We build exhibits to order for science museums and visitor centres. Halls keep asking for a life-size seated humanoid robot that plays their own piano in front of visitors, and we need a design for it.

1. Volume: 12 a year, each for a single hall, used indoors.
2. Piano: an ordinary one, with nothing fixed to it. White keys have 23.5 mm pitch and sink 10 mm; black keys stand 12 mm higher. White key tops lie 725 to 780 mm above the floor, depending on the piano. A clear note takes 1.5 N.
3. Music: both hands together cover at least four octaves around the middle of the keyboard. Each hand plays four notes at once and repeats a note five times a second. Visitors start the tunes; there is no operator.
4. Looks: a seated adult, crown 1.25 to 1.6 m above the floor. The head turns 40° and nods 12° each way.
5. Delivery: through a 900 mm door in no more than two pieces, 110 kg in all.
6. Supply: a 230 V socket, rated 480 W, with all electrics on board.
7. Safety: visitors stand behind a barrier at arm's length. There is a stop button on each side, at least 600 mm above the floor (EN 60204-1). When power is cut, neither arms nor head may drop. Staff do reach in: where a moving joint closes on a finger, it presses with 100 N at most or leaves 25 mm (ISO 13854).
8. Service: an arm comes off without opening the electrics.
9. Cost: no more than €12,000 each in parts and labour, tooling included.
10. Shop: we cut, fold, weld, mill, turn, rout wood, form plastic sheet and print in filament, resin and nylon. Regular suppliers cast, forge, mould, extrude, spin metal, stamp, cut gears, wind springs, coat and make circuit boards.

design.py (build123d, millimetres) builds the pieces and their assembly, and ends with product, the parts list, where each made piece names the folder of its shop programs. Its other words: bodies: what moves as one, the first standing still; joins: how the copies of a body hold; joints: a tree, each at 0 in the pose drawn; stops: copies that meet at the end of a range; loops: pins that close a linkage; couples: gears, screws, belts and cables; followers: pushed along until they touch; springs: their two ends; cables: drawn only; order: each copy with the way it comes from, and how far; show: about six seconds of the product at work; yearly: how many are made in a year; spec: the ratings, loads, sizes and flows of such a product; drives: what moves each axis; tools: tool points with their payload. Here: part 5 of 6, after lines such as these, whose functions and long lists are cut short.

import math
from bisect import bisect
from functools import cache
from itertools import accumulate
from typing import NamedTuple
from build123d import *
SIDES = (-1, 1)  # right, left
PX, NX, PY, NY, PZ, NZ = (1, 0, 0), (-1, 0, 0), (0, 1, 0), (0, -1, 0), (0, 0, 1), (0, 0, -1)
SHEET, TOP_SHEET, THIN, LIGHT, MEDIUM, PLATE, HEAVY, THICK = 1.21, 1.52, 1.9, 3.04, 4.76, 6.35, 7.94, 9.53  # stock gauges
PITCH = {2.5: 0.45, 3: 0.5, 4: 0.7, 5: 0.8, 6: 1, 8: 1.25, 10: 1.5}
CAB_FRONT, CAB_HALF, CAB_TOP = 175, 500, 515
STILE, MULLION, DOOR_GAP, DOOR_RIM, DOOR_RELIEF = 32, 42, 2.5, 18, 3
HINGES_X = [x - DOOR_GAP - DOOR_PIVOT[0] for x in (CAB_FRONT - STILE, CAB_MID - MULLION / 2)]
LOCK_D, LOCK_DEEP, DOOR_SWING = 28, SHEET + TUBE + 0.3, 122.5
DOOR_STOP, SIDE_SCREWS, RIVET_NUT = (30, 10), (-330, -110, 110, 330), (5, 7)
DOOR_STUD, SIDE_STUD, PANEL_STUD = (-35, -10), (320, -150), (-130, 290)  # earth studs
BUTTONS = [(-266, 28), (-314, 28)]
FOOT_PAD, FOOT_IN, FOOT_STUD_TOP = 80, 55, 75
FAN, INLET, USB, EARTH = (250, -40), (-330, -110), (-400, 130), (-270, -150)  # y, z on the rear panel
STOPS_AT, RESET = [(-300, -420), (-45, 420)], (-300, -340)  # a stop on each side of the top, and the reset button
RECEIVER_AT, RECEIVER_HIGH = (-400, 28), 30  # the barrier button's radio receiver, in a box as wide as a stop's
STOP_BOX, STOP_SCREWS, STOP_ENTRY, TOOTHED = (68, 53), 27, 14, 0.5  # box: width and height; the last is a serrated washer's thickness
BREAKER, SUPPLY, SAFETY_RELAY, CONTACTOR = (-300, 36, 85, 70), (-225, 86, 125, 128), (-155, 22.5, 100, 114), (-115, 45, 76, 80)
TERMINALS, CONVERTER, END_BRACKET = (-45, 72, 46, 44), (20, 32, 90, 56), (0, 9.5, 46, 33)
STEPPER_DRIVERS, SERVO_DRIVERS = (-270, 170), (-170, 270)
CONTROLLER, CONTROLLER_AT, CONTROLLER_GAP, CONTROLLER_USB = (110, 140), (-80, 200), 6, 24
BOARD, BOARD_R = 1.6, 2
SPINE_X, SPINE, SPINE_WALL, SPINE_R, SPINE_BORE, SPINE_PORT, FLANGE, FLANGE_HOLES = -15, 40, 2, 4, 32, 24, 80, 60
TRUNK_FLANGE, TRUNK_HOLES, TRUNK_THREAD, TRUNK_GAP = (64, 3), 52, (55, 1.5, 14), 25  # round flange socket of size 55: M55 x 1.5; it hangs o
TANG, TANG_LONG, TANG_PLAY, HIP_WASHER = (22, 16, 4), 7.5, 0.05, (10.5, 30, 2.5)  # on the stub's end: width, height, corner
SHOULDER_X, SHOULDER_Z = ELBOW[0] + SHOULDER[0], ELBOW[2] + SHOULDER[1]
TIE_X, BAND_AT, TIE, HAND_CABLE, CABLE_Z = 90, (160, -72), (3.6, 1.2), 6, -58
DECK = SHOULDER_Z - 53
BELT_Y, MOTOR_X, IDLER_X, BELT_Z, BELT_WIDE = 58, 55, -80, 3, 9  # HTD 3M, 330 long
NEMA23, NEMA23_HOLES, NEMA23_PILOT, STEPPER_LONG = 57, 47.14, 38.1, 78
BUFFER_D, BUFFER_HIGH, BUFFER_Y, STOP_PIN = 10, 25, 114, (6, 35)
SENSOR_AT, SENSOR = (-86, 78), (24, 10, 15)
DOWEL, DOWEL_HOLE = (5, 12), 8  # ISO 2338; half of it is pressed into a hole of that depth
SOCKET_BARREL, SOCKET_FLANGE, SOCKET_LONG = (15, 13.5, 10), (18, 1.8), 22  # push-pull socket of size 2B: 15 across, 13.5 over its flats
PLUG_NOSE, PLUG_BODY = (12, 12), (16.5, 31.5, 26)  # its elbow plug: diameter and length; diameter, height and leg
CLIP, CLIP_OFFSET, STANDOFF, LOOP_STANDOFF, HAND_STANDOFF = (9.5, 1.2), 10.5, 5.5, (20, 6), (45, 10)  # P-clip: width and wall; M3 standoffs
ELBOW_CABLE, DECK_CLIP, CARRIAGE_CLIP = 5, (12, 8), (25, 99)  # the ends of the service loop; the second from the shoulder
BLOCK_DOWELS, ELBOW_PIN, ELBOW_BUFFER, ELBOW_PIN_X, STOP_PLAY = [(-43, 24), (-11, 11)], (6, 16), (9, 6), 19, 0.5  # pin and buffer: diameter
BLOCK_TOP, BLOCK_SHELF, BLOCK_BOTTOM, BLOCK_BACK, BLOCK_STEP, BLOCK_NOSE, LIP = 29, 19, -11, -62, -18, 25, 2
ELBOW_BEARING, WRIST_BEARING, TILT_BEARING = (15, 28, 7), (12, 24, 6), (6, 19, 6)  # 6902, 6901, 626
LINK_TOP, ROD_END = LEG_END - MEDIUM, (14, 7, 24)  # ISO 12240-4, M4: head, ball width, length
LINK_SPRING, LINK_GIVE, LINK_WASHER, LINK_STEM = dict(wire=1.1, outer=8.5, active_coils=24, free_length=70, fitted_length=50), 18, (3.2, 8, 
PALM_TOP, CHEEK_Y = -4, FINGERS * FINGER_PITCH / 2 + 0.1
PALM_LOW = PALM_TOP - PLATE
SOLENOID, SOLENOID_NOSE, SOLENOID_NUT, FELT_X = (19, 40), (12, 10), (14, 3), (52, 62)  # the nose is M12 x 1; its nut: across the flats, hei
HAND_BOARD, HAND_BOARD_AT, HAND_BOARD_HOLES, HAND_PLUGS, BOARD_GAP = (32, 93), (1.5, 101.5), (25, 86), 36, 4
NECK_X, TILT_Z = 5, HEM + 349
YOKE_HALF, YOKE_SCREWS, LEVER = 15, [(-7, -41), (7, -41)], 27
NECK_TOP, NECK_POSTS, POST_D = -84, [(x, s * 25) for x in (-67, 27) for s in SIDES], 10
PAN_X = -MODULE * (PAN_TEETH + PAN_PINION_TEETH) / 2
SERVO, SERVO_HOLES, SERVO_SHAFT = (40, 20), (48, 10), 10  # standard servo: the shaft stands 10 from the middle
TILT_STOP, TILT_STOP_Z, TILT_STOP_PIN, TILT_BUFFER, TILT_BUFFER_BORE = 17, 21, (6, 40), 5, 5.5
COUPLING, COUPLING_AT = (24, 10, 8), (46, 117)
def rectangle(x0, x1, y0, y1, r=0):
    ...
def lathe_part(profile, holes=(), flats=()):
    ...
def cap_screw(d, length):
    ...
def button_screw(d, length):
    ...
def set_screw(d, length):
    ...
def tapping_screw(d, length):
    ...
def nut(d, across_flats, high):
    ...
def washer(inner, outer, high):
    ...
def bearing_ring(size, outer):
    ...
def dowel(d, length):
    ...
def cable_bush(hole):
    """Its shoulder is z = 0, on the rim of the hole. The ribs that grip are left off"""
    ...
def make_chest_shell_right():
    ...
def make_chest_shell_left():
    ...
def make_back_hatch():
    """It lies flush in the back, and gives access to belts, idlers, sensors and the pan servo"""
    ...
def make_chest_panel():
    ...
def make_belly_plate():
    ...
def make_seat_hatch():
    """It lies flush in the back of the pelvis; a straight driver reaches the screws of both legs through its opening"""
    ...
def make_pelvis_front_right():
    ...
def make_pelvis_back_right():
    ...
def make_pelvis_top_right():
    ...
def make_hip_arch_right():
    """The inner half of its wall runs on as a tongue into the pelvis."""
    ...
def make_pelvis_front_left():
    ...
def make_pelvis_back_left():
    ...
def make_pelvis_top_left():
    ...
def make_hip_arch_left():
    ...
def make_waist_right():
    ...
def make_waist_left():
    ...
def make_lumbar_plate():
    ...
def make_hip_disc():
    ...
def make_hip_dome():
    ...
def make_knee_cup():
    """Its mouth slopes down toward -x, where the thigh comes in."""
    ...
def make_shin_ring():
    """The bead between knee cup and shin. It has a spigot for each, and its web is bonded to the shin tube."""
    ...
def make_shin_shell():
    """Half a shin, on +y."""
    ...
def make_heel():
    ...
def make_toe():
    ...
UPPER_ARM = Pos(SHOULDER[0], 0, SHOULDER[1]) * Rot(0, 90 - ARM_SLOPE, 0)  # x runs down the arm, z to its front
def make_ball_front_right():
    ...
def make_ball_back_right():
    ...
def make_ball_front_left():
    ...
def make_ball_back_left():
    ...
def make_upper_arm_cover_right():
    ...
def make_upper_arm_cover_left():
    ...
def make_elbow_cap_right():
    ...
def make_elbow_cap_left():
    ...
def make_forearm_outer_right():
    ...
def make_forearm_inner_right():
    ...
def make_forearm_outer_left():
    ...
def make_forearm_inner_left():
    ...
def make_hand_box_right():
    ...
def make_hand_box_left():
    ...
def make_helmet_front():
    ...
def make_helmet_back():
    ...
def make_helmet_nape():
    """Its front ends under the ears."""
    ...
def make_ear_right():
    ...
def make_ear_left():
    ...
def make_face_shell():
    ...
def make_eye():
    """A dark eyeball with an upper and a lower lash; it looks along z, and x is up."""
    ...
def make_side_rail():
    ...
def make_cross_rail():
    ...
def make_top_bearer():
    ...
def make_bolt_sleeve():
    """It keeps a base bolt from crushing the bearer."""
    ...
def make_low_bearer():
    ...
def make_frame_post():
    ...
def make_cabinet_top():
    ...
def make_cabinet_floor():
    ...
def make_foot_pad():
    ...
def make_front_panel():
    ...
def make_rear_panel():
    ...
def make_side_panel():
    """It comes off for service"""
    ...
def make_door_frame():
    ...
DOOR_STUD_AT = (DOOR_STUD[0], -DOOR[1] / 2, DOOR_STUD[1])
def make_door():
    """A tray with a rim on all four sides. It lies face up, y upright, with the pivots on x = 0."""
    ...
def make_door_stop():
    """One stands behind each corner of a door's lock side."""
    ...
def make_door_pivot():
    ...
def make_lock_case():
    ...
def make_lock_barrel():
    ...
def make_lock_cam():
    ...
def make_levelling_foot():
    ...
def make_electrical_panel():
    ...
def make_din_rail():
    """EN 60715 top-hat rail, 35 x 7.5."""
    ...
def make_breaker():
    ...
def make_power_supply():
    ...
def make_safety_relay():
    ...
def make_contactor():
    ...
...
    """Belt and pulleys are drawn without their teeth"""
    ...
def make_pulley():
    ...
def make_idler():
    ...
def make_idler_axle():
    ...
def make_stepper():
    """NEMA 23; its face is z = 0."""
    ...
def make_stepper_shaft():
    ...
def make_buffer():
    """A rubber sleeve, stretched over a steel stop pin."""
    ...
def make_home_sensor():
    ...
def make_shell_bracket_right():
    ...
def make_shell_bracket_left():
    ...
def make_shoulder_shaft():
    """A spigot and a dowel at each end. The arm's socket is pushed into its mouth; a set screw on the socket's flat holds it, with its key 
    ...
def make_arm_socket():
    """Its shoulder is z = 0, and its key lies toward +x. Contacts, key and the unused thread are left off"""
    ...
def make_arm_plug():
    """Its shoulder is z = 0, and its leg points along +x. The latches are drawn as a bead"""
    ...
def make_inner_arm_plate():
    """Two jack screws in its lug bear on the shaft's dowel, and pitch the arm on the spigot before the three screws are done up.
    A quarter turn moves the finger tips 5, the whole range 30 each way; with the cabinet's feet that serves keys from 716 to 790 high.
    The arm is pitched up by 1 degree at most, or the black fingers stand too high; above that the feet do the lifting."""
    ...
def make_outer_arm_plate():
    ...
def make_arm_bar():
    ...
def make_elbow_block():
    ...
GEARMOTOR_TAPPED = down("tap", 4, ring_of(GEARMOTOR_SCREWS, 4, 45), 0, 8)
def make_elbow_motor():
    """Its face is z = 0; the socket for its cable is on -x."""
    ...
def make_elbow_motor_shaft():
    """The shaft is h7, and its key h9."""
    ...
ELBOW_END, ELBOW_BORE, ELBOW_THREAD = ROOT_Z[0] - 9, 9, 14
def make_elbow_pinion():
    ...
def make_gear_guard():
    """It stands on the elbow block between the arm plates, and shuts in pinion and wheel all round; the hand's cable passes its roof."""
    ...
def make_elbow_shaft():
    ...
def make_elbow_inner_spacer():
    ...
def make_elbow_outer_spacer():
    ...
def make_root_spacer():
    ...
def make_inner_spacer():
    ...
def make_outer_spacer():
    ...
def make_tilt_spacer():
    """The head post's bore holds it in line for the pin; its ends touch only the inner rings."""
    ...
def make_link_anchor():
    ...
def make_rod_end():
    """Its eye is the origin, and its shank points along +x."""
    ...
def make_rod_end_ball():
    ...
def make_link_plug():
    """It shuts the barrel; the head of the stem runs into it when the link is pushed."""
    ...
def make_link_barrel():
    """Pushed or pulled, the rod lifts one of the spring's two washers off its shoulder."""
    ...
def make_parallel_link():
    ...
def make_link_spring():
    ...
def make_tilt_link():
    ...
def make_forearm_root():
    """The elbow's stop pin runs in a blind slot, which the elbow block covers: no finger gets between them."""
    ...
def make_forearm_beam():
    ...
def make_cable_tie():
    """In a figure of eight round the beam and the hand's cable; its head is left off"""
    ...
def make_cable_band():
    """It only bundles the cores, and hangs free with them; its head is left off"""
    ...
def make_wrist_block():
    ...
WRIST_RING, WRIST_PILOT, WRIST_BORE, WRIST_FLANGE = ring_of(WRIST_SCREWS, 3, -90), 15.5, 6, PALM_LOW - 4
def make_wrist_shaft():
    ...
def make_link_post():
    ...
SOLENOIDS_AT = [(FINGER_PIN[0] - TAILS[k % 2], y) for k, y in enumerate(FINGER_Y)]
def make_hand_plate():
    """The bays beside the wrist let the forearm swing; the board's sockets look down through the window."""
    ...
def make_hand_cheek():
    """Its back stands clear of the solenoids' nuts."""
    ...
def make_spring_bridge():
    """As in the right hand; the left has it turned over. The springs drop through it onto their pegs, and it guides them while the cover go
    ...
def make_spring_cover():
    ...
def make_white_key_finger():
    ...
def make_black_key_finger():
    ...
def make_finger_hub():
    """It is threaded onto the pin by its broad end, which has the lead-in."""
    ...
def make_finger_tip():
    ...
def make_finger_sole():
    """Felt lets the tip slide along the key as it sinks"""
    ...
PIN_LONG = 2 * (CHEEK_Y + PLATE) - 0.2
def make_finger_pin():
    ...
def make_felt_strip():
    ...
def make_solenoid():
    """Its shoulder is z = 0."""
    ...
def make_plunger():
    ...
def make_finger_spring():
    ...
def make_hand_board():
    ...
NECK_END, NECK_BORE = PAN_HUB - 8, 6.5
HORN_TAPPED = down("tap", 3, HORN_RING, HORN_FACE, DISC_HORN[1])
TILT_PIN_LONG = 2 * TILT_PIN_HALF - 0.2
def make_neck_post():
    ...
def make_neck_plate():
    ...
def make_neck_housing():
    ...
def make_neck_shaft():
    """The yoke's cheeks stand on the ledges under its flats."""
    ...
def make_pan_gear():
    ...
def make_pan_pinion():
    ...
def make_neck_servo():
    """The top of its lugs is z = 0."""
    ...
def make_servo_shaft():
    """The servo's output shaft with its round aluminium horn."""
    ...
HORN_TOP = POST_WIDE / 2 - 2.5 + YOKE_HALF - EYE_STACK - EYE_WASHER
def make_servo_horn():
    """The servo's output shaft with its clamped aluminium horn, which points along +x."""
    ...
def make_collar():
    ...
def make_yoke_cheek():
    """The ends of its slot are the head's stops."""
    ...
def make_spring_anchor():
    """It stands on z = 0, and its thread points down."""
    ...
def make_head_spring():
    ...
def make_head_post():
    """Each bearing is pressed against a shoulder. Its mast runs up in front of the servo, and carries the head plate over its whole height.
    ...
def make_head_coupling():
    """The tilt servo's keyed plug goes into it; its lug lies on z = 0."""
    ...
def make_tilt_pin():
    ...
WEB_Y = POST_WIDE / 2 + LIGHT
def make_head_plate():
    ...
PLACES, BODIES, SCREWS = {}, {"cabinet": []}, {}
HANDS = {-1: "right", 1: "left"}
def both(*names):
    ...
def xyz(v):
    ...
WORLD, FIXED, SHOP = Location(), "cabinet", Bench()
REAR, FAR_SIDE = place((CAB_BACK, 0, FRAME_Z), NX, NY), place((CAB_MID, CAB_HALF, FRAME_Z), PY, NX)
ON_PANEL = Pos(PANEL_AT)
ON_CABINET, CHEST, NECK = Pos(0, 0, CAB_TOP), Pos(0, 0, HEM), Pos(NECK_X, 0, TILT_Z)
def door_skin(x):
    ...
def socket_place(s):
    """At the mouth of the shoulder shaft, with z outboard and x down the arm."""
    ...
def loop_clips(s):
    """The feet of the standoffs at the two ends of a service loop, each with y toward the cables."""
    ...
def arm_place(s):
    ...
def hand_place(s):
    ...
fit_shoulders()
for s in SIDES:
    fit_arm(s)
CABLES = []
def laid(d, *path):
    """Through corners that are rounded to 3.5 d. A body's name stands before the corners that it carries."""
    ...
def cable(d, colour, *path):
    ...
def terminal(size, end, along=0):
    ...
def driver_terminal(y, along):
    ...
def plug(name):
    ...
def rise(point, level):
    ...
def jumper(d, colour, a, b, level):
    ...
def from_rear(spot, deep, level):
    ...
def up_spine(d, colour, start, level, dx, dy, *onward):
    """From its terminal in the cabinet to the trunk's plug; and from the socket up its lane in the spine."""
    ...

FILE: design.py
def wire_cabinet():
    cable(7, "grey", *from_rear(INLET, 55, 260), *rise(terminal(BREAKER, -1), 260)[::-1])
    cable(2.5, "green", REAR * Pos(INLET[0], INLET[1] - 15, -55), REAR * Pos(INLET[0], INLET[1] - 15, -80), REAR * Pos(*EARTH, -80), REAR * Pos(*EARTH, -16))
    to_stud = [REAR * Pos(*EARTH, -depth) for depth in (80, 16)]
    lane, level = to_stud[0].position.X, to_stud[0].position.Z
    cable(2.5, "green", *rise((ON_PANEL * Pos(*PANEL_STUD, 10 - LIGHT)).position, level), (lane + 60, -EARTH[0], level), to_stud[1])
    foot, top = rise(terminal(SUPPLY, -1, -10), 230)
    cable(2.5, "green", foot, top, (lane + 120, top.Y, top.Z), (lane + 120, -EARTH[0], top.Z), (lane + 120, -EARTH[0], level), to_stud[1])
    cable(2.5, "green", FAR_SIDE * Pos(*SIDE_STUD, -10), FAR_SIDE * Pos(*SIDE_STUD, -150), *to_stud)
    for name, x in zip(("front", "rear"), HINGES_X):
        stud = (door_skin(x) * Pos(DOOR_STUD_AT) * Pos(0, 10, 0)).position
        cable(2.5, "green", f"{name} door", *rise(stud, level + 50), (stud.X, stud.Y + 35, level + 50), FIXED, (stud.X, -400, level + 80), (stud.X - 40, -380, level), (lane, -380, level), *to_stud)
    for e, (x, y) in zip(SIDES, STOPS_AT):
        jumper(5, "grey", Vector(x, y, CAB_TOP + 15), terminal(SAFETY_RELAY, e, -6), 410 + 10 * e)
    jumper(4, "grey", Vector(*RECEIVER_AT, CAB_TOP + 15), plug("radio"), 395)
    for e, colour in zip(SIDES, ("white", "blue")):
        jumper(1.5, colour, Vector(RESET[0] + 2 * e, RESET[1], CAB_TOP - 22), terminal(SAFETY_RELAY, 1, 7 + 1.5 * e), 290 + 2 * e)
    mouth = (ON_PANEL * Pos(*CONTROLLER_AT, CONTROLLER_GAP + BOARD) * Pos(-CONTROLLER[0] / 2, CONTROLLER_USB, 5)).position
    cable(4, "black", *from_rear(USB, 30, mouth.Z + 40), mouth - Vector(80, 0, 0), mouth)
    cable(2.5, "black", *from_rear((FAN[0] - 37, FAN[1] - 26), SHEET + 25, 240), *rise(terminal(TERMINALS, -1, -28), 240)[::-1])
    jumper(6, "grey", terminal(BREAKER, 1), terminal(SUPPLY, -1, -25), 250)
    jumper(6, "red", terminal(SUPPLY, 1, 25), terminal(TERMINALS, 1, -28), 245)
    jumper(3, "blue", terminal(TERMINALS, -1, -18), terminal(SAFETY_RELAY, -1, 4), 215)
    jumper(3, "blue", terminal(SAFETY_RELAY, 1), terminal(CONTACTOR, 1, -12), 205)
    jumper(4, "red", terminal(TERMINALS, -1, -8), terminal(CONTACTOR, -1, 8), 180)
    jumper(4, "red", terminal(CONTACTOR, 1, 8), terminal(TERMINALS, 1, -18), 180)
    jumper(4, "red", terminal(TERMINALS, -1, 12), terminal(CONVERTER, -1, -6), 160)
    jumper(4, "red", terminal(TERMINALS, -1, 22), plug("logic supply"), 175)
    jumper(4, "red", terminal(TERMINALS, -1, 30), plug("hand supply"), 168)
    jumper(4, "red", terminal(CONVERTER, 1), plug("neck supply"), 150)
    for k, (name, y) in enumerate(zip(both("shoulder", "elbow"), STEPPER_DRIVERS + SERVO_DRIVERS)):
        jumper(5, "red", terminal(TERMINALS, 1, 10 * k - 4), driver_terminal(y, -36), 150 + 8 * k)
        jumper(4, "grey", plug(name), driver_terminal(y, -10), 185 + 6 * k)
    for k, (x, y) in enumerate(BUTTONS):
        for e, colour in zip(SIDES, ("white", "black")):
            jumper(1.5, colour, Vector(x + 2 * e, y, CAB_TOP - 22), plug(("start", "next")[k]) + Vector(1.25 * e, 0, 0), 320 + 4 * k + e)
    up_spine(3, "black", plug("neck pan"), 370, -6, 0, (SPINE_X - 6, 0, DECK + 28), (-80, 0, DECK + 28), NECK * Pos(-85, 0, NECK_TOP + 14), NECK * Pos(PAN_X - SERVO[1] / 2, 0, NECK_TOP + 14))
    (x, z), y = COUPLING_AT, WEB_Y + COUPLING[2] / 2
    up_spine(3, "black", plug("neck tilt"), 380, 12, 0, (SPINE_X + 12, 0, DECK + 10), (NECK_X, 0, DECK + 35), NECK * Pos(0, 0, NECK_END), "neck", NECK * Pos(0, 0, -22), NECK * Pos(22, 0, -22),
             "head", NECK * Pos(22, 0, 24), NECK * Pos(45, y, 62), NECK * Pos(74, y, 90), NECK * Pos(74, y, z), NECK * Pos(x + COUPLING[0] / 2, y, z))
    cable(3, "black", "head", NECK * Pos(x - COUPLING[0] / 2, y, z), NECK * Pos(SERVO[1] / 2, y, z))


def wire_arm(s):
    side, frame, wrist, k = HANDS[s], arm_place(s), hand_place(s), (s + 1) // 2
    arm, hand, upper, (x, y) = f"{side} upper arm", f"{side} hand", frame * UPPER_ARM, HAND_BOARD_AT

    def through_shoulder(d, start, level, dx, lane, *onward):
        """Up the spine to the clip on the shoulder plate; in a free half circle of 45 radius (7.5 d), which rolls with the slide, to the clip on the carriage;
        along the shoulder shaft to its socket; and from the arm's plug down between the arm plates."""
        bundle, half = HAND_CABLE + ELBOW_CABLE, Vector(CLIP[0] / 2, 0, 0)
        fixed, moving = ((at * Pos(0, CLIP_OFFSET, LOOP_STANDOFF[0] + CLIP[1] + (bundle - math.copysign(bundle - d, lane)) / 2)).position for at in loop_clips(s))
        crown = Vector(fixed.X + half.X + abs(moving.Y - fixed.Y) / 2, (fixed.Y + moving.Y) / 2, (fixed.Z + moving.Z) / 2)
        up_spine(d, "black", start, level, dx, fixed.Y, (SPINE_X + dx, fixed.Y, fixed.Z), fixed + half)
        CABLES[-1]["through"] += [[FIXED, xyz(crown), xyz(Vector(0, s, 0.28).normalized())],
                                  *laid(d, arm, moving + half, (SHOULDER_X, moving.Y, moving.Z), (SHOULDER_X, (socket_place(s) * Pos(0, 0, -SOCKET_LONG)).position.Y, moving.Z))]
        cable(d, "black", arm, upper * Pos(PLUG_BODY[2], 0, lane), upper * Pos(155, 0, lane), *onward)
    up_spine(6, "black", driver_terminal(STEPPER_DRIVERS[k], 28), 300, 7, s * 3.2, (SPINE_X + 7, s * 3.2, SPINE_EXIT), (SPINE_X + 7, s * BELT_Y, SPINE_EXIT), (MOTOR_X, s * BELT_Y, SPINE_EXIT),
             (MOTOR_X, s * BELT_Y, DECK - THICK - STEPPER_LONG))
    rear = SENSOR_AT[0] - SENSOR[0] / 2
    up_spine(3, "grey", plug(f"home {side}"), 355, -12, s * 3, (SPINE_X - 12, s * 3, DECK + 14), (rear - 12, s * 12, DECK + 14), (rear - 12, s * SENSOR_AT[1], DECK + 7), (rear, s * SENSOR_AT[1], DECK + 7))
    through_shoulder(ELBOW_CABLE, driver_terminal(SERVO_DRIVERS[k], 28), 320, -5, -3, frame * Pos(-67, 0, 50), frame * Pos(-67, 0, BLOCK_SHELF - 56))
    # The hand's cable twists along the bushed elbow shaft. From the tie to the clip under the wrist it hangs slack over 140, and bends to no less than 50 radius.
    through_shoulder(HAND_CABLE, plug(f"hand {side}"), 340, 1, 3, frame * Pos(0, 0, 56), frame * Pos(0, 0, 20), f"{side} forearm", frame * Pos(0, 0, CABLE_Z), frame * Pos(TIE_X + TIE[0], 0, CABLE_Z))
    clip = WRIST_FLANGE - HAND_STANDOFF[0] - CLIP[1] - HAND_CABLE / 2
    CABLES[-1]["through"] += [*([f"{side} forearm", xyz(frame * Pos(BAND_AT[0] + e * TIE[0] / 2, 0, BAND_AT[1])), list(PX)] for e in SIDES),
                              *laid(HAND_CABLE, hand, *(wrist * Pos(u, -s * v, z) for u, v, z in ((-CLIP[0] / 2, 0, clip), (27, 0, clip), (27, 62, clip), (x, y, clip), (x, y, PALM_TOP + BOARD_GAP))))]
    for n, (u, v) in enumerate(SOLENOIDS_AT):
        for e, colour in zip(SIDES, ("red", "black")):
            pin, lane = (x + 2 * (n % 8) - 7, -s * (y + HAND_PLUGS * (n // 8 * 2 - 1) + e)), -s * (v + 0.6 * e)
            level = PALM_LOW - 14 - 2.2 * (n % 8) + 0.55 * e
            cable(1, colour, hand, *(wrist * Pos(*p) for p in ((u - SOLENOID[0] / 2, lane, level), (11.5, lane, level), (*pin, level), (*pin, PALM_TOP + BOARD_GAP))))


wire_cabinet()
for s in SIDES:
    wire_arm(s)


if __name__ == "__main__":
    assembly = Compound(children=[
        PLACES["Cabinet floor"][0] * make_cabinet_floor(),  # Cabinet floor-1
        *[p * piece for piece in [make_side_rail()] for p in PLACES["Side rail"]],  # Side rail
        *[p * piece for piece in [make_cross_rail()] for p in PLACES["Cross rail"]],  # Cross rail
        *[p * piece for piece in [make_low_bearer()] for p in PLACES["Low bearer"]],  # Low bearer
        *[p * piece for piece in [lathe_part(rectangle(1.5, RIVET_NUT[0] / 2, -RIVET_NUT[1], 0))] for p in PLACES["Rivet nut"]],  # Rivet nut
        *[p * piece for piece in [make_frame_post()] for p in PLACES["Frame post"]],  # Frame post
        *[p * piece for piece in [make_door_stop()] for p in PLACES["Door stop"]],  # Door stop
        *[p * piece for piece in [make_top_bearer()] for p in PLACES["Top bearer"]],  # Top bearer
        PLACES["Cabinet top"][0] * make_cabinet_top(),  # Cabinet top-1
        PLACES["Front panel"][0] * make_front_panel(),  # Front panel-1
        PLACES["Rear panel"][0] * make_rear_panel(),  # Rear panel-1
        PLACES["Main earth stud"][0] * dowel(4, 16),  # Main earth stud-1
        *[p * piece for piece in [washer(4.3, 8, TOOTHED)] for p in PLACES["Serrated washer M4"]],  # Serrated washer M4
        PLACES["Door frame"][0] * make_door_frame(),  # Door frame-1
        *[p * piece for piece in [make_foot_pad()] for p in PLACES["Foot pad"]],  # Foot pad
        *[p * piece for piece in [make_levelling_foot()] for p in PLACES["Levelling foot"]],  # Levelling foot
        *[p * piece for piece in [nut(10, 16, 8.4)] for p in PLACES["Nut M10"]],  # Nut M10
        PLACES["Electrical panel"][0] * make_electrical_panel(),  # Electrical panel-1
        *[p * piece for piece in [dowel(4, 10)] for p in PLACES["Earth stud"]],  # Earth stud
        *[p * piece for piece in [washer(4.3, 9, 0.8)] for p in PLACES["Washer M4"]],  # Washer M4
        *[p * piece for piece in [nut(4, 7, 3.2)] for p in PLACES["Earth nut"]],  # Earth nut
        PLACES["DIN rail"][0] * make_din_rail(),  # DIN rail-1
        *[p * piece for piece in [button_screw(4, 10)] for p in PLACES["Button screw M4x10"]],  # Button screw M4x10
        *[p * piece for piece in [nut(4, 7, 5)] for p in PLACES["Locknut M4"]],  # Locknut M4
        *[p * piece for piece in [make_end_bracket()] for p in PLACES["End bracket"]],  # End bracket
        PLACES["Breaker"][0] * make_breaker(),  # Breaker-1
        PLACES["Power supply"][0] * make_power_supply(),  # Power supply-1
        PLACES["Safety relay"][0] * make_safety_relay(),  # Safety relay-1
        PLACES["Contactor"][0] * make_contactor(),  # Contactor-1
        PLACES["Terminal block"][0] * make_terminal_block(),  # Terminal block-1
        PLACES["Converter"][0] * make_converter(),  # Converter-1
        *[p * piece for piece in [make_stepper_driver()] for p in PLACES["Stepper driver"]],  # Stepper driver
        *[p * piece for piece in [make_servo_driver()] for p in PLACES["Servo driver"]],  # Servo driver
        *[p * piece for piece in [cap_screw(3, 8)] for p in PLACES["Cap screw M3x8"]],  # Cap screw M3x8
        *[p * piece for piece in [washer(3.2, 6, CONTROLLER_GAP)] for p in PLACES["Board spacer M3"]],  # Board spacer M3
        PLACES["Controller board"][0] * make_controller_board(),  # Controller board-1
        *[p * piece for piece in [cap_screw(3, 12)] for p in PLACES["Cap screw M3x12"]],  # Cap screw M3x12
        *[p * piece for piece in [cap_screw(3, 10)] for p in PLACES["Cap screw M3x10"]],  # Cap screw M3x10
        PLACES["Fan"][0] * make_fan(),  # Fan-1
        *[p * piece for piece in [button_screw(4, 35)] for p in PLACES["Button screw M4x35"]],  # Button screw M4x35
        PLACES["Mains inlet"][0] * make_mains_inlet(),  # Mains inlet-1
        *[p * piece for piece in [nut(3, 5.5, 4)] for p in PLACES["Locknut M3"]],  # Locknut M3
        PLACES["USB socket"][0] * make_usb_socket(),  # USB socket-1
        PLACES["USB socket nut"][0] * nut(22, 27, 4),  # USB socket nut-1
        *[p * piece for piece in [make_stop_box()] for p in PLACES["Stop box"]],  # Stop box
        *[p * piece for piece in [make_stop_button()] for p in PLACES["Stop button"]],  # Stop button
        PLACES["Radio receiver"][0] * make_radio_receiver(),  # Radio receiver-1
        *[p * piece for piece in [button_screw(4, 12)] for p in PLACES["Button screw M4x12"]],  # Button screw M4x12
        *[p * piece for piece in [make_push_button()] for p in PLACES["Push button"]],  # Push button
        *[p * piece for piece in [nut(12, 18, 6)] for p in PLACES["Thin nut M12x1"]],  # Thin nut M12x1
        PLACES["Base plate"][0] * make_base_plate(),  # Base plate-1
        PLACES["Spine"][0] * make_spine(),  # Spine-1
        PLACES["Spine flange"][0] * make_spine_flange(),  # Spine flange-1
        *[p * piece for piece in [make_hip_bracket()] for p in PLACES["Hip bracket"]],  # Hip bracket
        *[p * piece for piece in [cable_bush(SPINE_BORE)] for p in PLACES["Spine bush"]],  # Spine bush
        *[p * piece for piece in [cable_bush(SPINE_PORT)] for p in PLACES["Port bush"]],  # Port bush
        *[p * piece for piece in [washer(4.3, 8, TRUNK_GAP)] for p in PLACES["Trunk spacer"]],  # Trunk spacer
        *[p * piece for piece in [make_trunk_socket()] for p in PLACES["Trunk socket"]],  # Trunk socket
        *[p * piece for piece in [cap_screw(4, 35)] for p in PLACES["Cap screw M4x35"]],  # Cap screw M4x35
        *[p * piece for piece in [make_bolt_sleeve()] for p in PLACES["Bolt sleeve"]],  # Bolt sleeve
        *[p * piece for piece in [washer(10.5, 20, 2)] for p in PLACES["Washer M10"]],  # Washer M10
        *[p * piece for piece in [cap_screw(10, 45)] for p in PLACES["Cap screw M10x45"]],  # Cap screw M10x45
        *[p * piece for piece in [make_trunk_plug()] for p in PLACES["Trunk plug"]],  # Trunk plug
        *[p * piece for piece in [make_door()] for p in PLACES["Door"]],  # Door
        *[p * piece for piece in [make_lock_case()] for p in PLACES["Lock case"]],  # Lock case
        *[p * piece for piece in [make_lock_barrel()] for p in PLACES["Lock barrel"]],  # Lock barrel
        *[p * piece for piece in [nut(18, 22, 3)] for p in PLACES["Lock nut"]],  # Lock nut
        *[p * piece for piece in [washer(4.2, 8, DOOR_GAP)] for p in PLACES["Door spacer"]],  # Door spacer
        *[p * piece for piece in [make_lock_cam()] for p in PLACES["Lock cam"]],  # Lock cam
        *[p * piece for piece in [button_screw(4, 8)] for p in PLACES["Button screw M4x8"]],  # Button screw M4x8
        *[p * piece for piece in [make_door_pivot()] for p in PLACES["Door pivot"]],  # Door pivot
        PLACES["Side panel"][0] * make_side_panel(),  # Side panel-1
        *[p * piece for piece in [button_screw(3, 10)] for p in PLACES["Button screw M3x10"]],  # Button screw M3x10
        *[p * piece for piece in [make_hip_stub()] for p in PLACES["Hip stub"]],  # Hip stub
        *[p * piece for piece in [make_thigh()] for p in PLACES["Thigh"]],  # Thigh
        *[p * piece for piece in [make_knee_ball()] for p in PLACES["Knee ball"]],  # Knee ball
        *[p * piece for piece in [make_shin_tube()] for p in PLACES["Shin tube"]],  # Shin tube
        *[p * piece for piece in [make_shin_plug()] for p in PLACES["Shin plug"]],  # Shin plug
        *[p * piece for piece in [make_knee_cup()] for p in PLACES["Knee cup"]],  # Knee cup
        *[p * piece for piece in [make_shin_ring()] for p in PLACES["Shin ring"]],  # Shin ring
        *[p * piece for piece in [make_shin_strut()] for p in PLACES["Shin strut"]],  # Shin strut
        *[p * piece for piece in [make_shin_shell()] for p in PLACES["Shin shell"]],  # Shin shell
        *[p * piece for piece in [make_toe()] for p in PLACES["Toe"]],  # Toe
        *[p * piece for piece in [washer(6.4, 18, 1.6)] for p in PLACES["Wide washer M6"]],  # Wide washer M6
        *[p * piece for piece in [cap_screw(6, 25)] for p in PLACES["Cap screw M6x25"]],  # Cap screw M6x25
        *[p * piece for piece in [washer(*HIP_WASHER)] for p in PLACES["Wide washer M10"]],  # Wide washer M10
        *[p * piece for piece in [cap_screw(10, 25)] for p in PLACES["Cap screw M10x25"]],  # Cap screw M10x25
        *[p * piece for piece in [make_heel()] for p in PLACES["Heel"]],  # Heel
        *[p * piece for piece in [make_hip_dome()] for p in PLACES["Hip dome"]],  # Hip dome
        *[p * piece for piece in [make_hip_disc()] for p in PLACES["Hip disc"]],  # Hip disc
        *[p * piece for piece in [tapping_screw(2.9, 19)] for p in PLACES["Tapping screw 2.9x19"]],  # Tapping screw 2.9x19
        PLACES["Pelvis back right"][0] * make_pelvis_back_right(),  # Pelvis back right-1
        PLACES["Pelvis front right"][0] * make_pelvis_front_right(),  # Pelvis front right-1
        PLACES["Pelvis top right"][0] * make_pelvis_top_right(),  # Pelvis top right-1
        PLACES["Hip arch right"][0] * make_hip_arch_right(),  # Hip arch right-1
        PLACES["Pelvis back left"][0] * make_pelvis_back_left(),  # Pelvis back left-1
        PLACES["Pelvis front left"][0] * make_pelvis_front_left(),  # Pelvis front left-1
        PLACES["Pelvis top left"][0] * make_pelvis_top_left(),  # Pelvis top left-1
        PLACES["Hip arch left"][0] * make_hip_arch_left(),  # Hip arch left-1
        *[p * piece for piece in [cap_screw(4, 12)] for p in PLACES["Cap screw M4x12"]],  # Cap screw M4x12
        PLACES["Waist right"][0] * make_waist_right(),  # Waist right-1
        PLACES["Waist left"][0] * make_waist_left(),  # Waist left-1
        PLACES["Lumbar plate"][0] * make_lumbar_plate(),  # Lumbar plate-1
        *[p * piece for piece in [make_seat_hatch()] for p in PLACES["Seat hatch"]],  # Seat hatch
        PLACES["Shoulder plate"][0] * make_shoulder_plate(),  # Shoulder plate-1
        *[p * piece for piece in [make_neck_post()] for p in PLACES["Neck post"]],  # Neck post
        *[p * piece for piece in [cap_screw(4, 16)] for p in PLACES["Cap screw M4x16"]],  # Cap screw M4x16
        *[p * piece for piece in [make_stepper()] for p in PLACES["Stepper"]],  # Stepper
        *[p * piece for piece in [make_stepper_shaft()] for p in PLACES["Stepper shaft"]],  # Stepper shaft
        *[p * piece for piece in [make_pulley()] for p in PLACES["Pulley"]],  # Pulley
        *[p * piece for piece in [set_screw(4, 5)] for p in PLACES["Set screw M4x5"]],  # Set screw M4x5
        *[p * piece for piece in [make_idler_axle()] for p in PLACES["Idler axle"]],  # Idler axle
        *[p * piece for piece in [make_idler()] for p in PLACES["Idler"]],  # Idler
        *[p * piece for piece in [washer(5.3, 15, 2)] for p in PLACES["Heavy washer M5"]],  # Heavy washer M5
        *[p * piece for piece in [cap_screw(5, 20)] for p in PLACES["Cap screw M5x20"]],  # Cap screw M5x20
        *[p * piece for piece in [make_belt()] for p in PLACES["Belt"]],  # Belt
        *[p * piece for piece in [make_home_sensor()] for p in PLACES["Home sensor"]],  # Home sensor
        *[p * piece for piece in [make_rail()] for p in PLACES["Rail"]],  # Rail
        *[p * piece for piece in [make_rail_block()] for p in PLACES["Rail block"]],  # Rail block
        *[p * piece for piece in [dowel(*STOP_PIN)] for p in PLACES["Stop pin"]],  # Stop pin
        *[p * piece for piece in [make_buffer()] for p in PLACES["Buffer"]],  # Buffer
        *[p * piece for piece in [make_carriage()] for p in PLACES["Carriage"]],  # Carriage
        *[p * piece for piece in [make_belt_clamp()] for p in PLACES["Belt clamp"]],  # Belt clamp
        *[p * piece for piece in [washer(3.2, 7, 0.5)] for p in PLACES["Washer M3"]],  # Washer M3
        *[p * piece for piece in [cap_screw(3, 14)] for p in PLACES["Cap screw M3x14"]],  # Cap screw M3x14

        *[p * piece for piece in [make_shoulder_shaft()] for p in PLACES["Shoulder shaft"]],  # Shoulder shaft
        *[p * piece for piece in [dowel(*DOWEL)] for p in PLACES["Dowel"]],  # Dowel
        *[p * piece for piece in [make_arm_socket()] for p in PLACES["Arm socket"]],  # Arm socket
        *[p * piece for piece in [set_screw(4, 12)] for p in PLACES["Set screw M4x12"]],  # Set screw M4x12
        *[p * piece for piece in [standoff(*LOOP_STANDOFF)] for p in PLACES["Loop standoff"]],  # Loop standoff
        *[p * piece for piece in [cable_clip(HAND_CABLE + ELBOW_CABLE)] for p in PLACES["Loop clip"]],  # Loop clip
        *[p * piece for piece in [button_screw(3, 8)] for p in PLACES["Button screw M3x8"]],  # Button screw M3x8
        *[p * piece for piece in [cable_bush(STOP_ENTRY)] for p in PLACES["Cable bush"]],  # Cable bush
        PLACES["Shell bracket right"][0] * make_shell_bracket_right(),  # Shell bracket right-1
        *[p * piece for piece in [cap_screw(4, 10)] for p in PLACES["Cap screw M4x10"]],  # Cap screw M4x10
        PLACES["Shell bracket left"][0] * make_shell_bracket_left(),  # Shell bracket left-1
        *[p * piece for piece in [cap_screw(6, 16)] for p in PLACES["Cap screw M6x16"]],  # Cap screw M6x16
        PLACES["Neck plate"][0] * make_neck_plate(),  # Neck plate-1
        PLACES["Neck housing"][0] * make_neck_housing(),  # Neck housing-1
        *[p * piece for piece in [bearing_ring(WRIST_BEARING, outer=True)] for p in PLACES["Bearing 6901 outer ring"]],  # Bearing 6901 outer ring
        *[p * piece for piece in [bearing_ring(WRIST_BEARING, outer=False)] for p in PLACES["Bearing 6901 inner ring"]],  # Bearing 6901 inner ring
        *[p * piece for piece in [make_inner_spacer()] for p in PLACES["Inner spacer"]],  # Inner spacer
        *[p * piece for piece in [make_outer_spacer()] for p in PLACES["Outer spacer"]],  # Outer spacer
        PLACES["Pan servo"][0] * make_neck_servo(),  # Pan servo-1
        PLACES["Pan servo shaft"][0] * make_servo_shaft(),  # Pan servo shaft-1
        PLACES["Pan pinion"][0] * make_pan_pinion(),  # Pan pinion-1
        PLACES["Neck shaft"][0] * make_neck_shaft(),  # Neck shaft-1
        PLACES["Pan gear"][0] * make_pan_gear(),  # Pan gear-1
        PLACES["Collar"][0] * make_collar(),  # Collar-1
        PLACES["Chest shell right"][0] * make_chest_shell_right(),  # Chest shell right-1
        *[p * piece for piece in [button_screw(3, 6)] for p in PLACES["Button screw M3x6"]],  # Button screw M3x6
        PLACES["Chest shell left"][0] * make_chest_shell_left(),  # Chest shell left-1
        PLACES["Chest panel"][0] * make_chest_panel(),  # Chest panel-1
        PLACES["Belly plate"][0] * make_belly_plate(),  # Belly plate-1
        PLACES["Back hatch"][0] * make_back_hatch(),  # Back hatch-1
        *[p * piece for piece in [cap_screw(3, 20)] for p in PLACES["Cap screw M3x20"]],  # Cap screw M3x20
        *[p * piece for piece in [make_yoke_cheek()] for p in PLACES["Yoke cheek"]],  # Yoke cheek
        *[p * piece for piece in [make_spring_anchor()] for p in PLACES["Spring anchor"]],  # Spring anchor
        *[p * piece for piece in [make_head_spring()] for p in PLACES["Head spring"]],  # Head spring
        PLACES["Head post"][0] * make_head_post(),  # Head post-1
        *[p * piece for piece in [bearing_ring(TILT_BEARING, outer=True)] for p in PLACES["Bearing 626 outer ring"]],  # Bearing 626 outer ring
        *[p * piece for piece in [bearing_ring(TILT_BEARING, outer=False)] for p in PLACES["Bearing 626 inner ring"]],  # Bearing 626 inner ring
        PLACES["Tilt spacer"][0] * make_tilt_spacer(),  # Tilt spacer-1
        *[p * piece for piece in [dowel(*TILT_STOP_PIN)] for p in PLACES["Tilt stop pin"]],  # Tilt stop pin
        *[p * piece for piece in [washer(TILT_BUFFER_BORE, BUFFER_D, TILT_BUFFER)] for p in PLACES["Tilt buffer"]],  # Tilt buffer
        PLACES["Head plate"][0] * make_head_plate(),  # Head plate-1
        PLACES["Tilt servo"][0] * make_neck_servo(),  # Tilt servo-1
        PLACES["Tilt servo horn"][0] * make_servo_horn(),  # Tilt servo horn-1
        PLACES["Head coupling"][0] * make_head_coupling(),  # Head coupling-1
        *[p * piece for piece in [washer(6, 8, 0.5)] for p in PLACES["Tilt shim"]],  # Tilt shim
        PLACES["Tilt pin"][0] * make_tilt_pin(),  # Tilt pin-1
        PLACES["Tilt link"][0] * make_tilt_link(),  # Tilt link-1
        *[p * piece for piece in [nut(4, 7, 2)] for p in PLACES["Thin nut M4"]],  # Thin nut M4
        *[p * piece for piece in [make_rod_end()] for p in PLACES["Rod end"]],  # Rod end
        *[p * piece for piece in [make_rod_end_ball()] for p in PLACES["Rod end ball"]],  # Rod end ball
        PLACES["Face shell"][0] * make_face_shell(),  # Face shell-1
        *[p * piece for piece in [tapping_screw(2.9, 9.5)] for p in PLACES["Tapping screw 2.9x9.5"]],  # Tapping screw 2.9x9.5
        *[p * piece for piece in [make_eye()] for p in PLACES["Eye"]],  # Eye
        PLACES["Helmet nape"][0] * make_helmet_nape(),  # Helmet nape-1
        PLACES["Helmet back"][0] * make_helmet_back(),  # Helmet back-1
        PLACES["Helmet front"][0] * make_helmet_front(),  # Helmet front-1
        PLACES["Ear right"][0] * make_ear_right(),  # Ear right-1
        PLACES["Ear left"][0] * make_ear_left(),  # Ear left-1
        *[p * piece for piece in [make_hand_plate()] for p in PLACES["Hand plate"]],  # Hand plate
        *[p * piece for piece in [make_wrist_shaft()] for p in PLACES["Wrist shaft"]],  # Wrist shaft
        *[p * piece for piece in [standoff(*HAND_STANDOFF)] for p in PLACES["Hand standoff"]],  # Hand standoff
        *[p * piece for piece in [cable_clip(HAND_CABLE)] for p in PLACES["Hand clip"]],  # Hand clip
        *[p * piece for piece in [make_link_post()] for p in PLACES["Link post"]],  # Link post
        *[p * piece for piece in [make_felt_strip()] for p in PLACES["Felt strip"]],  # Felt strip
        *[p * piece for piece in [make_hand_cheek()] for p in PLACES["Hand cheek"]],  # Hand cheek
        *[p * piece for piece in [make_solenoid()] for p in PLACES["Solenoid"]],  # Solenoid
        *[p * piece for piece in [make_plunger()] for p in PLACES["Plunger"]],  # Plunger
        *[p * piece for piece in [nut(SOLENOID_NOSE[0], *SOLENOID_NUT)] for p in PLACES["Solenoid nut"]],  # Solenoid nut
        *[p * piece for piece in [make_white_key_finger()] for p in PLACES["White key finger"]],  # White key finger
        *[p * piece for piece in [make_finger_hub()] for p in PLACES["Finger hub"]],  # Finger hub
        *[p * piece for piece in [make_finger_tip()] for p in PLACES["Finger tip"]],  # Finger tip
        *[p * piece for piece in [make_finger_sole()] for p in PLACES["Finger sole"]],  # Finger sole
        *[p * piece for piece in [make_finger_spring()] for p in PLACES["Finger spring"]],  # Finger spring
        *[p * piece for piece in [make_black_key_finger()] for p in PLACES["Black key finger"]],  # Black key finger
        *[p * piece for piece in [make_finger_pin()] for p in PLACES["Finger pin"]],  # Finger pin
        *[p * piece for piece in [make_spring_bridge()] for p in PLACES["Spring bridge"]],  # Spring bridge
        *[p * piece for piece in [make_spring_cover()] for p in PLACES["Spring cover"]],  # Spring cover
        *[p * piece for piece in [button_screw(3, 12)] for p in PLACES["Button screw M3x12"]],  # Button screw M3x12
        *[p * piece for piece in [cap_screw(4, 8)] for p in PLACES["Cap screw M4x8"]],  # Cap screw M4x8
        *[p * piece for piece in [washer(2.7, 5, BOARD_GAP)] for p in PLACES["Board spacer M2.5"]],  # Board spacer M2.5
        *[p * piece for piece in [make_hand_board()] for p in PLACES["Hand board"]],  # Hand board
        *[p * piece for piece in [cap_screw(2.5, 10)] for p in PLACES["Cap screw M2.5x10"]],  # Cap screw M2.5x10
        *[p * piece for piece in [make_forearm_beam()] for p in PLACES["Forearm beam"]],  # Forearm beam
        *[p * piece for piece in [make_forearm_root()] for p in PLACES["Forearm root"]],  # Forearm root
        *[p * piece for piece in [make_wrist_block()] for p in PLACES["Wrist block"]],  # Wrist block
        *[p * piece for piece in [washer(12, 16, 1)] for p in PLACES["Wrist shim"]],  # Wrist shim
        PLACES["Hand box right"][0] * make_hand_box_right(),  # Hand box right-1
        *[p * piece for piece in [tapping_screw(2.9, 13)] for p in PLACES["Tapping screw 2.9x13"]],  # Tapping screw 2.9x13
        *[p * piece for piece in [make_elbow_block()] for p in PLACES["Elbow block"]],  # Elbow block
        *[p * piece for piece in [dowel(*ELBOW_PIN)] for p in PLACES["Elbow stop pin"]],  # Elbow stop pin
        *[p * piece for piece in [washer(ELBOW_PIN[0], *ELBOW_BUFFER)] for p in PLACES["Elbow buffer"]],  # Elbow buffer
        *[p * piece for piece in [bearing_ring(ELBOW_BEARING, outer=True)] for p in PLACES["Bearing 6902 outer ring"]],  # Bearing 6902 outer ring
        *[p * piece for piece in [bearing_ring(ELBOW_BEARING, outer=False)] for p in PLACES["Bearing 6902 inner ring"]],  # Bearing 6902 inner ring
        *[p * piece for piece in [make_elbow_inner_spacer()] for p in PLACES["Elbow inner spacer"]],  # Elbow inner spacer
        *[p * piece for piece in [make_elbow_outer_spacer()] for p in PLACES["Elbow outer spacer"]],  # Elbow outer spacer
        *[p * piece for piece in [make_elbow_motor()] for p in PLACES["Elbow motor"]],  # Elbow motor
        *[p * piece for piece in [make_elbow_motor_shaft()] for p in PLACES["Elbow motor shaft"]],  # Elbow motor shaft
        *[p * piece for piece in [make_elbow_shaft()] for p in PLACES["Elbow shaft"]],  # Elbow shaft
        *[p * piece for piece in [make_elbow_pinion()] for p in PLACES["Elbow pinion"]],  # Elbow pinion
        *[p * piece for piece in [make_root_spacer()] for p in PLACES["Root spacer"]],  # Root spacer
        *[p * piece for piece in [nut(14, 21, 7)] for p in PLACES["Thin nut M14x1"]],  # Thin nut M14x1
        *[p * piece for piece in [set_screw(4, 10)] for p in PLACES["Set screw M4x10"]],  # Set screw M4x10
        *[p * piece for piece in [cable_bush(ELBOW_BORE)] for p in PLACES["Elbow bush"]],  # Elbow bush
        *[p * piece for piece in [make_cable_tie()] for p in PLACES["Cable tie"]],  # Cable tie
        *[p * piece for piece in [make_cable_band()] for p in PLACES["Cable band"]],  # Cable band
        PLACES["Forearm outer right"][0] * make_forearm_outer_right(),  # Forearm outer right-1
        PLACES["Forearm inner right"][0] * make_forearm_inner_right(),  # Forearm inner right-1
        *[p * piece for piece in [tapping_screw(2.9, 25)] for p in PLACES["Tapping screw 2.9x25"]],  # Tapping screw 2.9x25
        *[p * piece for piece in [make_inner_arm_plate()] for p in PLACES["Inner arm plate"]],  # Inner arm plate
        *[p * piece for piece in [make_gear_guard()] for p in PLACES["Gear guard"]],  # Gear guard
        *[p * piece for piece in [make_arm_bar()] for p in PLACES["Arm bar"]],  # Arm bar
        *[p * piece for piece in [make_outer_arm_plate()] for p in PLACES["Outer arm plate"]],  # Outer arm plate
        *[p * piece for piece in [make_link_anchor()] for p in PLACES["Link anchor"]],  # Link anchor
        *[p * piece for piece in [make_parallel_link()] for p in PLACES["Parallel link"]],  # Parallel link
        *[p * piece for piece in [washer(*LINK_WASHER)] for p in PLACES["Link washer"]],  # Link washer
        *[p * piece for piece in [make_link_spring()] for p in PLACES["Link spring"]],  # Link spring
        *[p * piece for piece in [cap_screw(3, LINK_STEM)] for p in PLACES["Cap screw M3x60"]],  # Cap screw M3x60
        *[p * piece for piece in [make_link_barrel()] for p in PLACES["Link barrel"]],  # Link barrel
        *[p * piece for piece in [make_link_plug()] for p in PLACES["Link plug"]],  # Link plug
        PLACES["Elbow cap right"][0] * make_elbow_cap_right(),  # Elbow cap right-1
        PLACES["Upper arm cover right"][0] * make_upper_arm_cover_right(),  # Upper arm cover right-1
        *[p * piece for piece in [make_arm_plug()] for p in PLACES["Arm plug"]],  # Arm plug
        *[p * piece for piece in [cap_screw(5, 16)] for p in PLACES["Cap screw M5x16"]],  # Cap screw M5x16
        *[p * piece for piece in [washer(5.3, 10, 1)] for p in PLACES["Washer M5"]],  # Washer M5
        *[p * piece for piece in [set_screw(3, 10)] for p in PLACES["Set screw M3x10"]],  # Set screw M3x10
        PLACES["Ball back right"][0] * make_ball_back_right(),  # Ball back right-1
        PLACES["Ball front right"][0] * make_ball_front_right(),  # Ball front right-1
        PLACES["Hand box left"][0] * make_hand_box_left(),  # Hand box left-1
        PLACES["Forearm outer left"][0] * make_forearm_outer_left(),  # Forearm outer left-1
        PLACES["Forearm inner left"][0] * make_forearm_inner_left(),  # Forearm inner left-1
        PLACES["Elbow cap left"][0] * make_elbow_cap_left(),  # Elbow cap left-1
        PLACES["Upper arm cover left"][0] * make_upper_arm_cover_left(),  # Upper arm cover left-1
        PLACES["Ball back left"][0] * make_ball_back_left(),  # Ball back left-1
        PLACES["Ball front left"][0] * make_ball_front_left(),  # Ball front left-1
    ])


# ---------------------------------------------------------------- the product

WHITE, BLACK, ORANGE, GREY = "#f1eee6 paint", "#161616 paint", "#e8890c paint", "#d9dad4 paint"
ALUMINIUM, BENT_ALUMINIUM, MILD, DC01 = "aluminium 6061-T6", "aluminium 5052-H32", "mild steel S235", "steel DC01"
STAINLESS, CUT_STAINLESS = "stainless steel 304", "stainless steel 303"


MADE = [
    (MILD, GREY, ["Side rail", "Cross rail", "Top bearer", "Low bearer", "Frame post", "Foot pad", "Door stop"]),
    (DC01, GREY, ["Cabinet top", "Cabinet floor", "Rear panel", "Side panel", "Door frame", "Door"]),
    (DC01, "#1f86c4 paint", ["Front panel"]),
    (MILD, BLACK, ["Base plate", "Spine", "Spine flange", "Hip bracket", "Hip stub", "Thigh", "Knee ball", "Shin tube", "Shin plug"]),
    (MILD, "zinc steel", ["Lock cam", "Link anchor", "Bolt sleeve"]),
    ("steel C45", "blackened steel", ["Shoulder shaft", "Elbow shaft", "Elbow pinion", "Pan pinion", "Elbow inner spacer", "Elbow outer spacer", "Root spacer", "Inner spacer", "Outer spacer", "Tilt spacer",
                                      "Link barrel", "Link plug"]),
    (CUT_STAINLESS, "stainless steel", ["Wrist shaft", "Neck shaft", "Parallel link", "Tilt link", "Link post"]),
    (STAINLESS, "stainless steel", ["White key finger", "Black key finger"]),
    (ALUMINIUM, "aluminium", ["Inner arm plate", "Outer arm plate", "Arm bar", "Elbow block", "Forearm root", "Forearm beam", "Wrist block", "Hand plate", "Hand cheek", "Spring bridge", "Spring cover",
                              "Shin strut", "Yoke cheek", "Head post", "Pan gear"]),
    (ALUMINIUM, "black anodised aluminium", ["Shoulder plate", "Carriage", "Neck post", "Neck plate", "Neck housing"]),
    (BENT_ALUMINIUM, "aluminium", ["Electrical panel", *both("Shell bracket"), "Head plate"]),
    ("phosphor bronze", "bronze", ["Finger hub"]),
    ("spring steel", "steel", ["Finger spring", "Link spring", "Head spring"]),
    ("rubber NR", "#c9a15c rubber", ["Finger tip"]),
    ("felt", "#8a1f1f felt", ["Felt strip"]),
    ("felt", "#c9a15c felt", ["Finger sole"]),
    ("FR4", "green", ["Controller board", "Hand board"]),
    ("ABS", WHITE, [*both("Chest shell", "Hand box"), "Shin shell"]),
    ("ABS", ORANGE, ["Hip disc"]),
    ("ABS", BLACK, [*both("Waist"), "Chest panel"]),
    ("resin", WHITE, [*both("Pelvis front", "Pelvis back", "Pelvis top", "Hip arch", "Upper arm cover", "Elbow cap", "Forearm outer", "Forearm inner", "Ear"),
                      "Back hatch", "Seat hatch", "Lumbar plate", "Knee cup", "Shin ring", "Face shell", "Helmet front", "Helmet back", "Helmet nape"]),
    ("resin", ORANGE, [*both("Ball front", "Ball back"), "Belly plate"]),
    ("resin", BLACK, ["Hip dome", "Heel", "Toe", "Collar", "Eye", "Gear guard"]),
    ("ABS", "black plastic", ["Belt clamp"]),
]


def thread(male, d, start, end, pitch=0):
    return {"male": male, "d": d, "pitch": pitch or PITCH[d], "from": xyz(start), "to": xyz(end)}


def tapped(holes):
    return [thread(False, h.d, h.at, Vector(h.at) + Vector(h.way) * h.depth) for h in holes]


def bought(name, finish, material, grams, *threads):
    return {"bought": name, "finish": finish, "material": material, "grams": grams, **({"threads": list(threads)} if threads else {})}


STEPPER = "NEMA 23 closed-loop stepper motor with encoder, 1 N m, 3 A"
GEARMOTOR_NAME = "42 mm brushless servo motor 24 V 60 W with multi-turn absolute encoder and 50:1 planetary gearbox, backlash under 8 arcmin, keyed shaft"
SERVO_NAME = "standard servo 7.4 V 40 kg cm with potentiometer"
SOLENOID_NAME = "tubular push solenoid 19 x 50 with M12 x 1 nose, 24 V 1.2 A at 25% duty, 4 mm stroke, with 130 C thermal fuse"
STOP_NAME = "emergency stop station: latching mushroom button 40 in a box 68 x 68 x 53, two break contacts"
GUIDE, IDLER, CAM_LOCK, ROD_END_NAME = "MGN15 profile rail 160 with two MGN15C blocks", "3M belt idler with bearings on its post", "cam lock 18 x 28 with pin tumblers", "rod end M4 female"
BLACK_PLASTIC, GREY_PLASTIC, STEEL = "black plastic", "light grey plastic", "steel"
BOUGHT = {
    "Levelling foot": bought("levelling foot M10 x 60, 50 across", "zinc steel", STEEL, 105, thread(True, 10, (0, 0, 19), (0, 0, FOOT_STUD_TOP))),
    "Door pivot": bought("shoulder screw M3, shoulder 4 x 4.5", "zinc steel", STEEL, 1.5, thread(True, 3, (0, 0, -4.5), (0, 0, -11.5))),
    "Rivet nut": bought("flush rivet nut M3 for a 5 hole", "zinc steel", STEEL, 0.7, thread(False, 3, (0, 0, 0), (0, 0, -RIVET_NUT[1]))),
    "Door spacer": bought("nylon spacer 4.2 x 8 x 2.5", "white plastic", "PA6", 0.1),
    "Lock case": bought(CAM_LOCK, BLACK_PLASTIC, "zinc", 35, thread(True, 18, (0, 0, 0), (0, 0, -28), 1)),
    "Lock barrel": bought(CAM_LOCK, "chrome", "zinc", 20, thread(False, 4, (0, 0, 0.2 - LOCK_DEEP - LIGHT), (0, 0, 10 - LOCK_DEEP - LIGHT))),
    "Lock nut": bought("panel nut M18 x 1", "zinc steel", STEEL, 4, thread(False, 18, (0, 0, 0), (0, 0, 3), 1)),
    "DIN rail": bought("DIN rail 35 x 7.5, 380 long", "zinc steel", STEEL, 130),
    "Breaker": bought("residual-current circuit breaker 230 V 6 A 30 mA", GREY_PLASTIC, "PC", 200),
    "Power supply": bought("DIN-rail power supply 230 V to 24 V 20 A 480 W, efficiency 90% or more", "aluminium", "aluminium", 1500),
    "Safety relay": bought("emergency-stop safety relay 24 V with monitored manual reset", "yellow plastic", "PC", 190),
    "Contactor": bought("contactor 25 A with 24 V coil and suppressor diode", GREY_PLASTIC, "PC", 480),
    "Terminal block": bought("DIN-rail terminal block, 12 ways with fuses, 24 A", GREY_PLASTIC, "PA6", 150),
    "End bracket": bought("screw-clamp end bracket for DIN rail, 9.5 wide", GREY_PLASTIC, "PA6", 12),
    "Converter": bought("DIN-rail DC converter 24 V to 7.4 V 8 A", GREY_PLASTIC, "PC", 170),
    "Stepper driver": bought("closed-loop stepper driver 24 V 5 A with alarm output", "black paint", "aluminium", 280),
    "Servo driver": bought("brushless servo driver 24 V 8 A with step input, alarm output and RS-485 Modbus", "black paint", "aluminium", 280),
    "Board spacer M3": bought("nylon spacer 3.2 x 6 x 6", "white plastic", "PA6", 0.2),
    "Board spacer M2.5": bought("nylon spacer 2.7 x 5 x 4", "white plastic", "PA6", 0.1),
    "Fan": bought("fan 80 x 25, 24 V 2 W", BLACK_PLASTIC, "PBT-GF30", 80),
    "Mains inlet": bought("IEC C14 mains inlet 230 V with switch, 4 A fuse and filter", BLACK_PLASTIC, "PA6", 90),
    "Stop box": bought(STOP_NAME, "yellow plastic", "PC", 140, *tapped(STOP_TAPPED)),
    "Stop button": bought(STOP_NAME, "red plastic", "PA6", 55),
    "Radio receiver": bought("radio push-button set: battery button for the barrier, and 24 V receiver with inner aerial and relay contact in a box 68 x 68 x 30", GREY_PLASTIC, "PC", 120, *tapped(STOP_TAPPED)),
    "USB socket": bought("USB type B panel socket for a 22 hole, with 1 m lead to a micro-B plug", BLACK_PLASTIC, "PA6", 45, thread(True, 22, (0, 0, 0), (0, 0, -14), 1)),
    "USB socket nut": bought("panel nut M22 x 1", BLACK_PLASTIC, "PA6", 2, thread(False, 22, (0, 0, 0), (0, 0, 4), 1)),
    "Serrated washer M4": bought("serrated lock washer DIN 6798 A, 4.3 x 8 x 0.5", "zinc steel", STEEL, 0.2),
    "Trunk spacer": bought("aluminium spacer 4.3 x 8 x 25", "aluminium", "aluminium", 2.4),
    "Trunk socket": bought("keyed round flange socket M55 x 1.5, 53 poles 10 A", "zinc steel", "zinc", 130,
                           thread(True, TRUNK_THREAD[0], (0, 0, -TRUNK_FLANGE[1] - 6), (0, 0, -TRUNK_FLANGE[1] - 6 - TRUNK_THREAD[2]), TRUNK_THREAD[1])),
    "Trunk plug": bought("keyed round plug with coupling ring M55 x 1.5 and cable clamp, 53 poles 10 A", "zinc steel", "zinc", 230, thread(False, TRUNK_THREAD[0], (0, 0, 0), (0, 0, -TRUNK_THREAD[2]), TRUNK_THREAD[1])),
    "Arm socket": bought("keyed push-pull panel socket 15 across with flats, 12 poles 7 A", "chrome", "brass", 18),
    "Arm plug": bought("keyed push-pull elbow plug, 12 poles 7 A", "chrome", "brass", 45),
    "Head coupling": bought("keyed cable coupling with screw lug, 3 poles 3 A", BLACK_PLASTIC, "PA6", 2),
    "Push button": bought("push button 12 mm, 24 V", "chrome", "brass", 12, thread(True, 12, (0, 0, 0), (0, 0, -12), 1)),
    "Rail": bought(GUIDE, STEEL, STEEL, 170),
    "Rail block": bought(GUIDE, STEEL, STEEL, 59, *tapped(BLOCK_TAPPED)),
    "Stepper": bought(STEPPER, "black paint", STEEL, 990),
    "Stepper shaft": bought(STEPPER, STEEL, STEEL, 11),
    "Pulley": bought("HTD 3M pulley, 20 teeth, bore 8", "aluminium", "aluminium", 14, thread(False, 4, (8.5, 0, -2.5), (3.5, 0, -2.5))),
    "Idler": bought(IDLER, "aluminium", "aluminium", 10),
    "Idler axle": bought(IDLER, STEEL, STEEL, 8, thread(False, 5, (0, 0, 0), (0, 0, 11))),
    "Belt": bought("toothed belt HTD 3M, 3 mm pitch, 330 long, 9 wide", "black rubber", "rubber CR", 8),
    "Buffer": bought("rubber sleeve 6 x 10 x 25", "black rubber", "rubber NR", 1.5),
    "Tilt buffer": bought("rubber sleeve 5.5 x 10 x 5", "black rubber", "rubber NR", 0.3),
    "Spring anchor": bought("anchor post for extension springs, M4", "zinc steel", STEEL, 1.7, thread(True, 4, (0, 0, 0), (0, 0, -4.5))),
    "Elbow stop pin": bought("hardened dowel pin ISO 8734, 6 x 16", STEEL, "hardened shaft steel", 3.5),
    "Elbow buffer": bought("polyurethane rubber sleeve 6 x 9 x 6, 95 Shore A", "black rubber", "rubber PU", 0.3),
    **{name: bought(f"push-in nylon cable bush for a {d} bore", BLACK_PLASTIC, "PA6", d / 20) for name, d in (("Elbow bush", ELBOW_BORE), ("Cable bush", STOP_ENTRY), ("Port bush", SPINE_PORT), ("Spine bush", SPINE_BORE))},
    "Cable tie": bought("nylon cable tie 3.6 x 250", "white plastic", "PA6", 1),
    "Cable band": bought("nylon cable tie 3.6 x 100", "white plastic", "PA6", 0.2),
    **{f"{kind} clip": bought(f"nylon P-clip for {d} across, M3", BLACK_PLASTIC, "PA6", 1) for kind, d in (("Loop", HAND_CABLE + ELBOW_CABLE), ("Hand", HAND_CABLE))},
    **{f"{kind} standoff": bought(f"hexagon standoff M3 x {long}, male and female", "zinc steel", STEEL, long / 5, thread(True, 3, (0, 0, 0), (0, 0, -stud)), thread(False, 3, (0, 0, long), (0, 0, long - 8)))
       for kind, (long, stud) in (("Loop", LOOP_STANDOFF), ("Hand", HAND_STANDOFF))},
    "Home sensor": bought("inductive home switch 24 V NPN, 4 mm range", BLACK_PLASTIC, "PBT-GF30", 8),
    "Elbow motor": bought(GEARMOTOR_NAME, "black paint", STEEL, 770, *tapped(GEARMOTOR_TAPPED)),
    "Elbow motor shaft": bought(GEARMOTOR_NAME, STEEL, STEEL, 13),
    "Rod end": bought(ROD_END_NAME, "zinc steel", STEEL, 7, thread(False, 4, (ROD_END[2], 0, 0), (ROD_END[2] - 12, 0, 0))),
    "Rod end ball": bought(ROD_END_NAME, STEEL, STEEL, 3),
    "Solenoid": bought(SOLENOID_NAME, "zinc steel", STEEL, 72, thread(True, SOLENOID_NOSE[0], (0, 0, 0), (0, 0, SOLENOID_NOSE[1]), 1)),
    "Solenoid nut": bought("panel nut M12 x 1, 14 across the flats", "zinc steel", STEEL, 1.4, thread(False, SOLENOID_NOSE[0], (0, 0, 0), (0, 0, SOLENOID_NUT[1]), 1)),
    "Plunger": bought(SOLENOID_NAME, STEEL, STEEL, 12),
    "Finger pin": bought("hardened ground shaft 6 g6 x 200.7, tapped M4 at both ends", STEEL, "hardened shaft steel", 43, *tapped(end_holes(4, PIN_LONG, 9))),
    "Tilt pin": bought("hardened ground shaft 6 g6 x 39.3, tapped M4 at both ends", STEEL, "hardened shaft steel", 7, *tapped(end_holes(4, TILT_PIN_LONG, 9))),
    "Pan servo": bought(SERVO_NAME + " and round horn", BLACK_PLASTIC, "aluminium", 72),
    "Pan servo shaft": bought(SERVO_NAME + " and round horn", "aluminium", "aluminium", 6, *tapped(HORN_TAPPED)),
    "Tilt servo": bought(SERVO_NAME + " and horn", BLACK_PLASTIC, "aluminium", 72),
    "Tilt servo horn": bought(SERVO_NAME + " and horn", "aluminium", "aluminium", 9, thread(False, 4, (LEVER, 0, HORN_TOP), (LEVER, 0, HORN_TOP - 6))),
    "Heavy washer M5": bought("heavy washer DIN 7349, 5.3 x 15 x 2", "zinc steel", STEEL, 2.4),
    "Wide washer M6": bought("wide washer ISO 7093, 6.4 x 18 x 1.6", "zinc steel", STEEL, 2.8),
    "Wide washer M10": bought("wide washer ISO 7093, 10.5 x 30 x 2.5", "zinc steel", STEEL, 12),
    "Link washer": bought("plain washer 3.2 x 8 x 0.8", "zinc steel", STEEL, 0.3),
    "Wrist shim": bought("shim ring DIN 988 12 x 16 x 1", STEEL, STEEL, 0.7),
    "Tilt shim": bought("shim ring 6 x 8 x 0.5", STEEL, STEEL, 0.1),
}
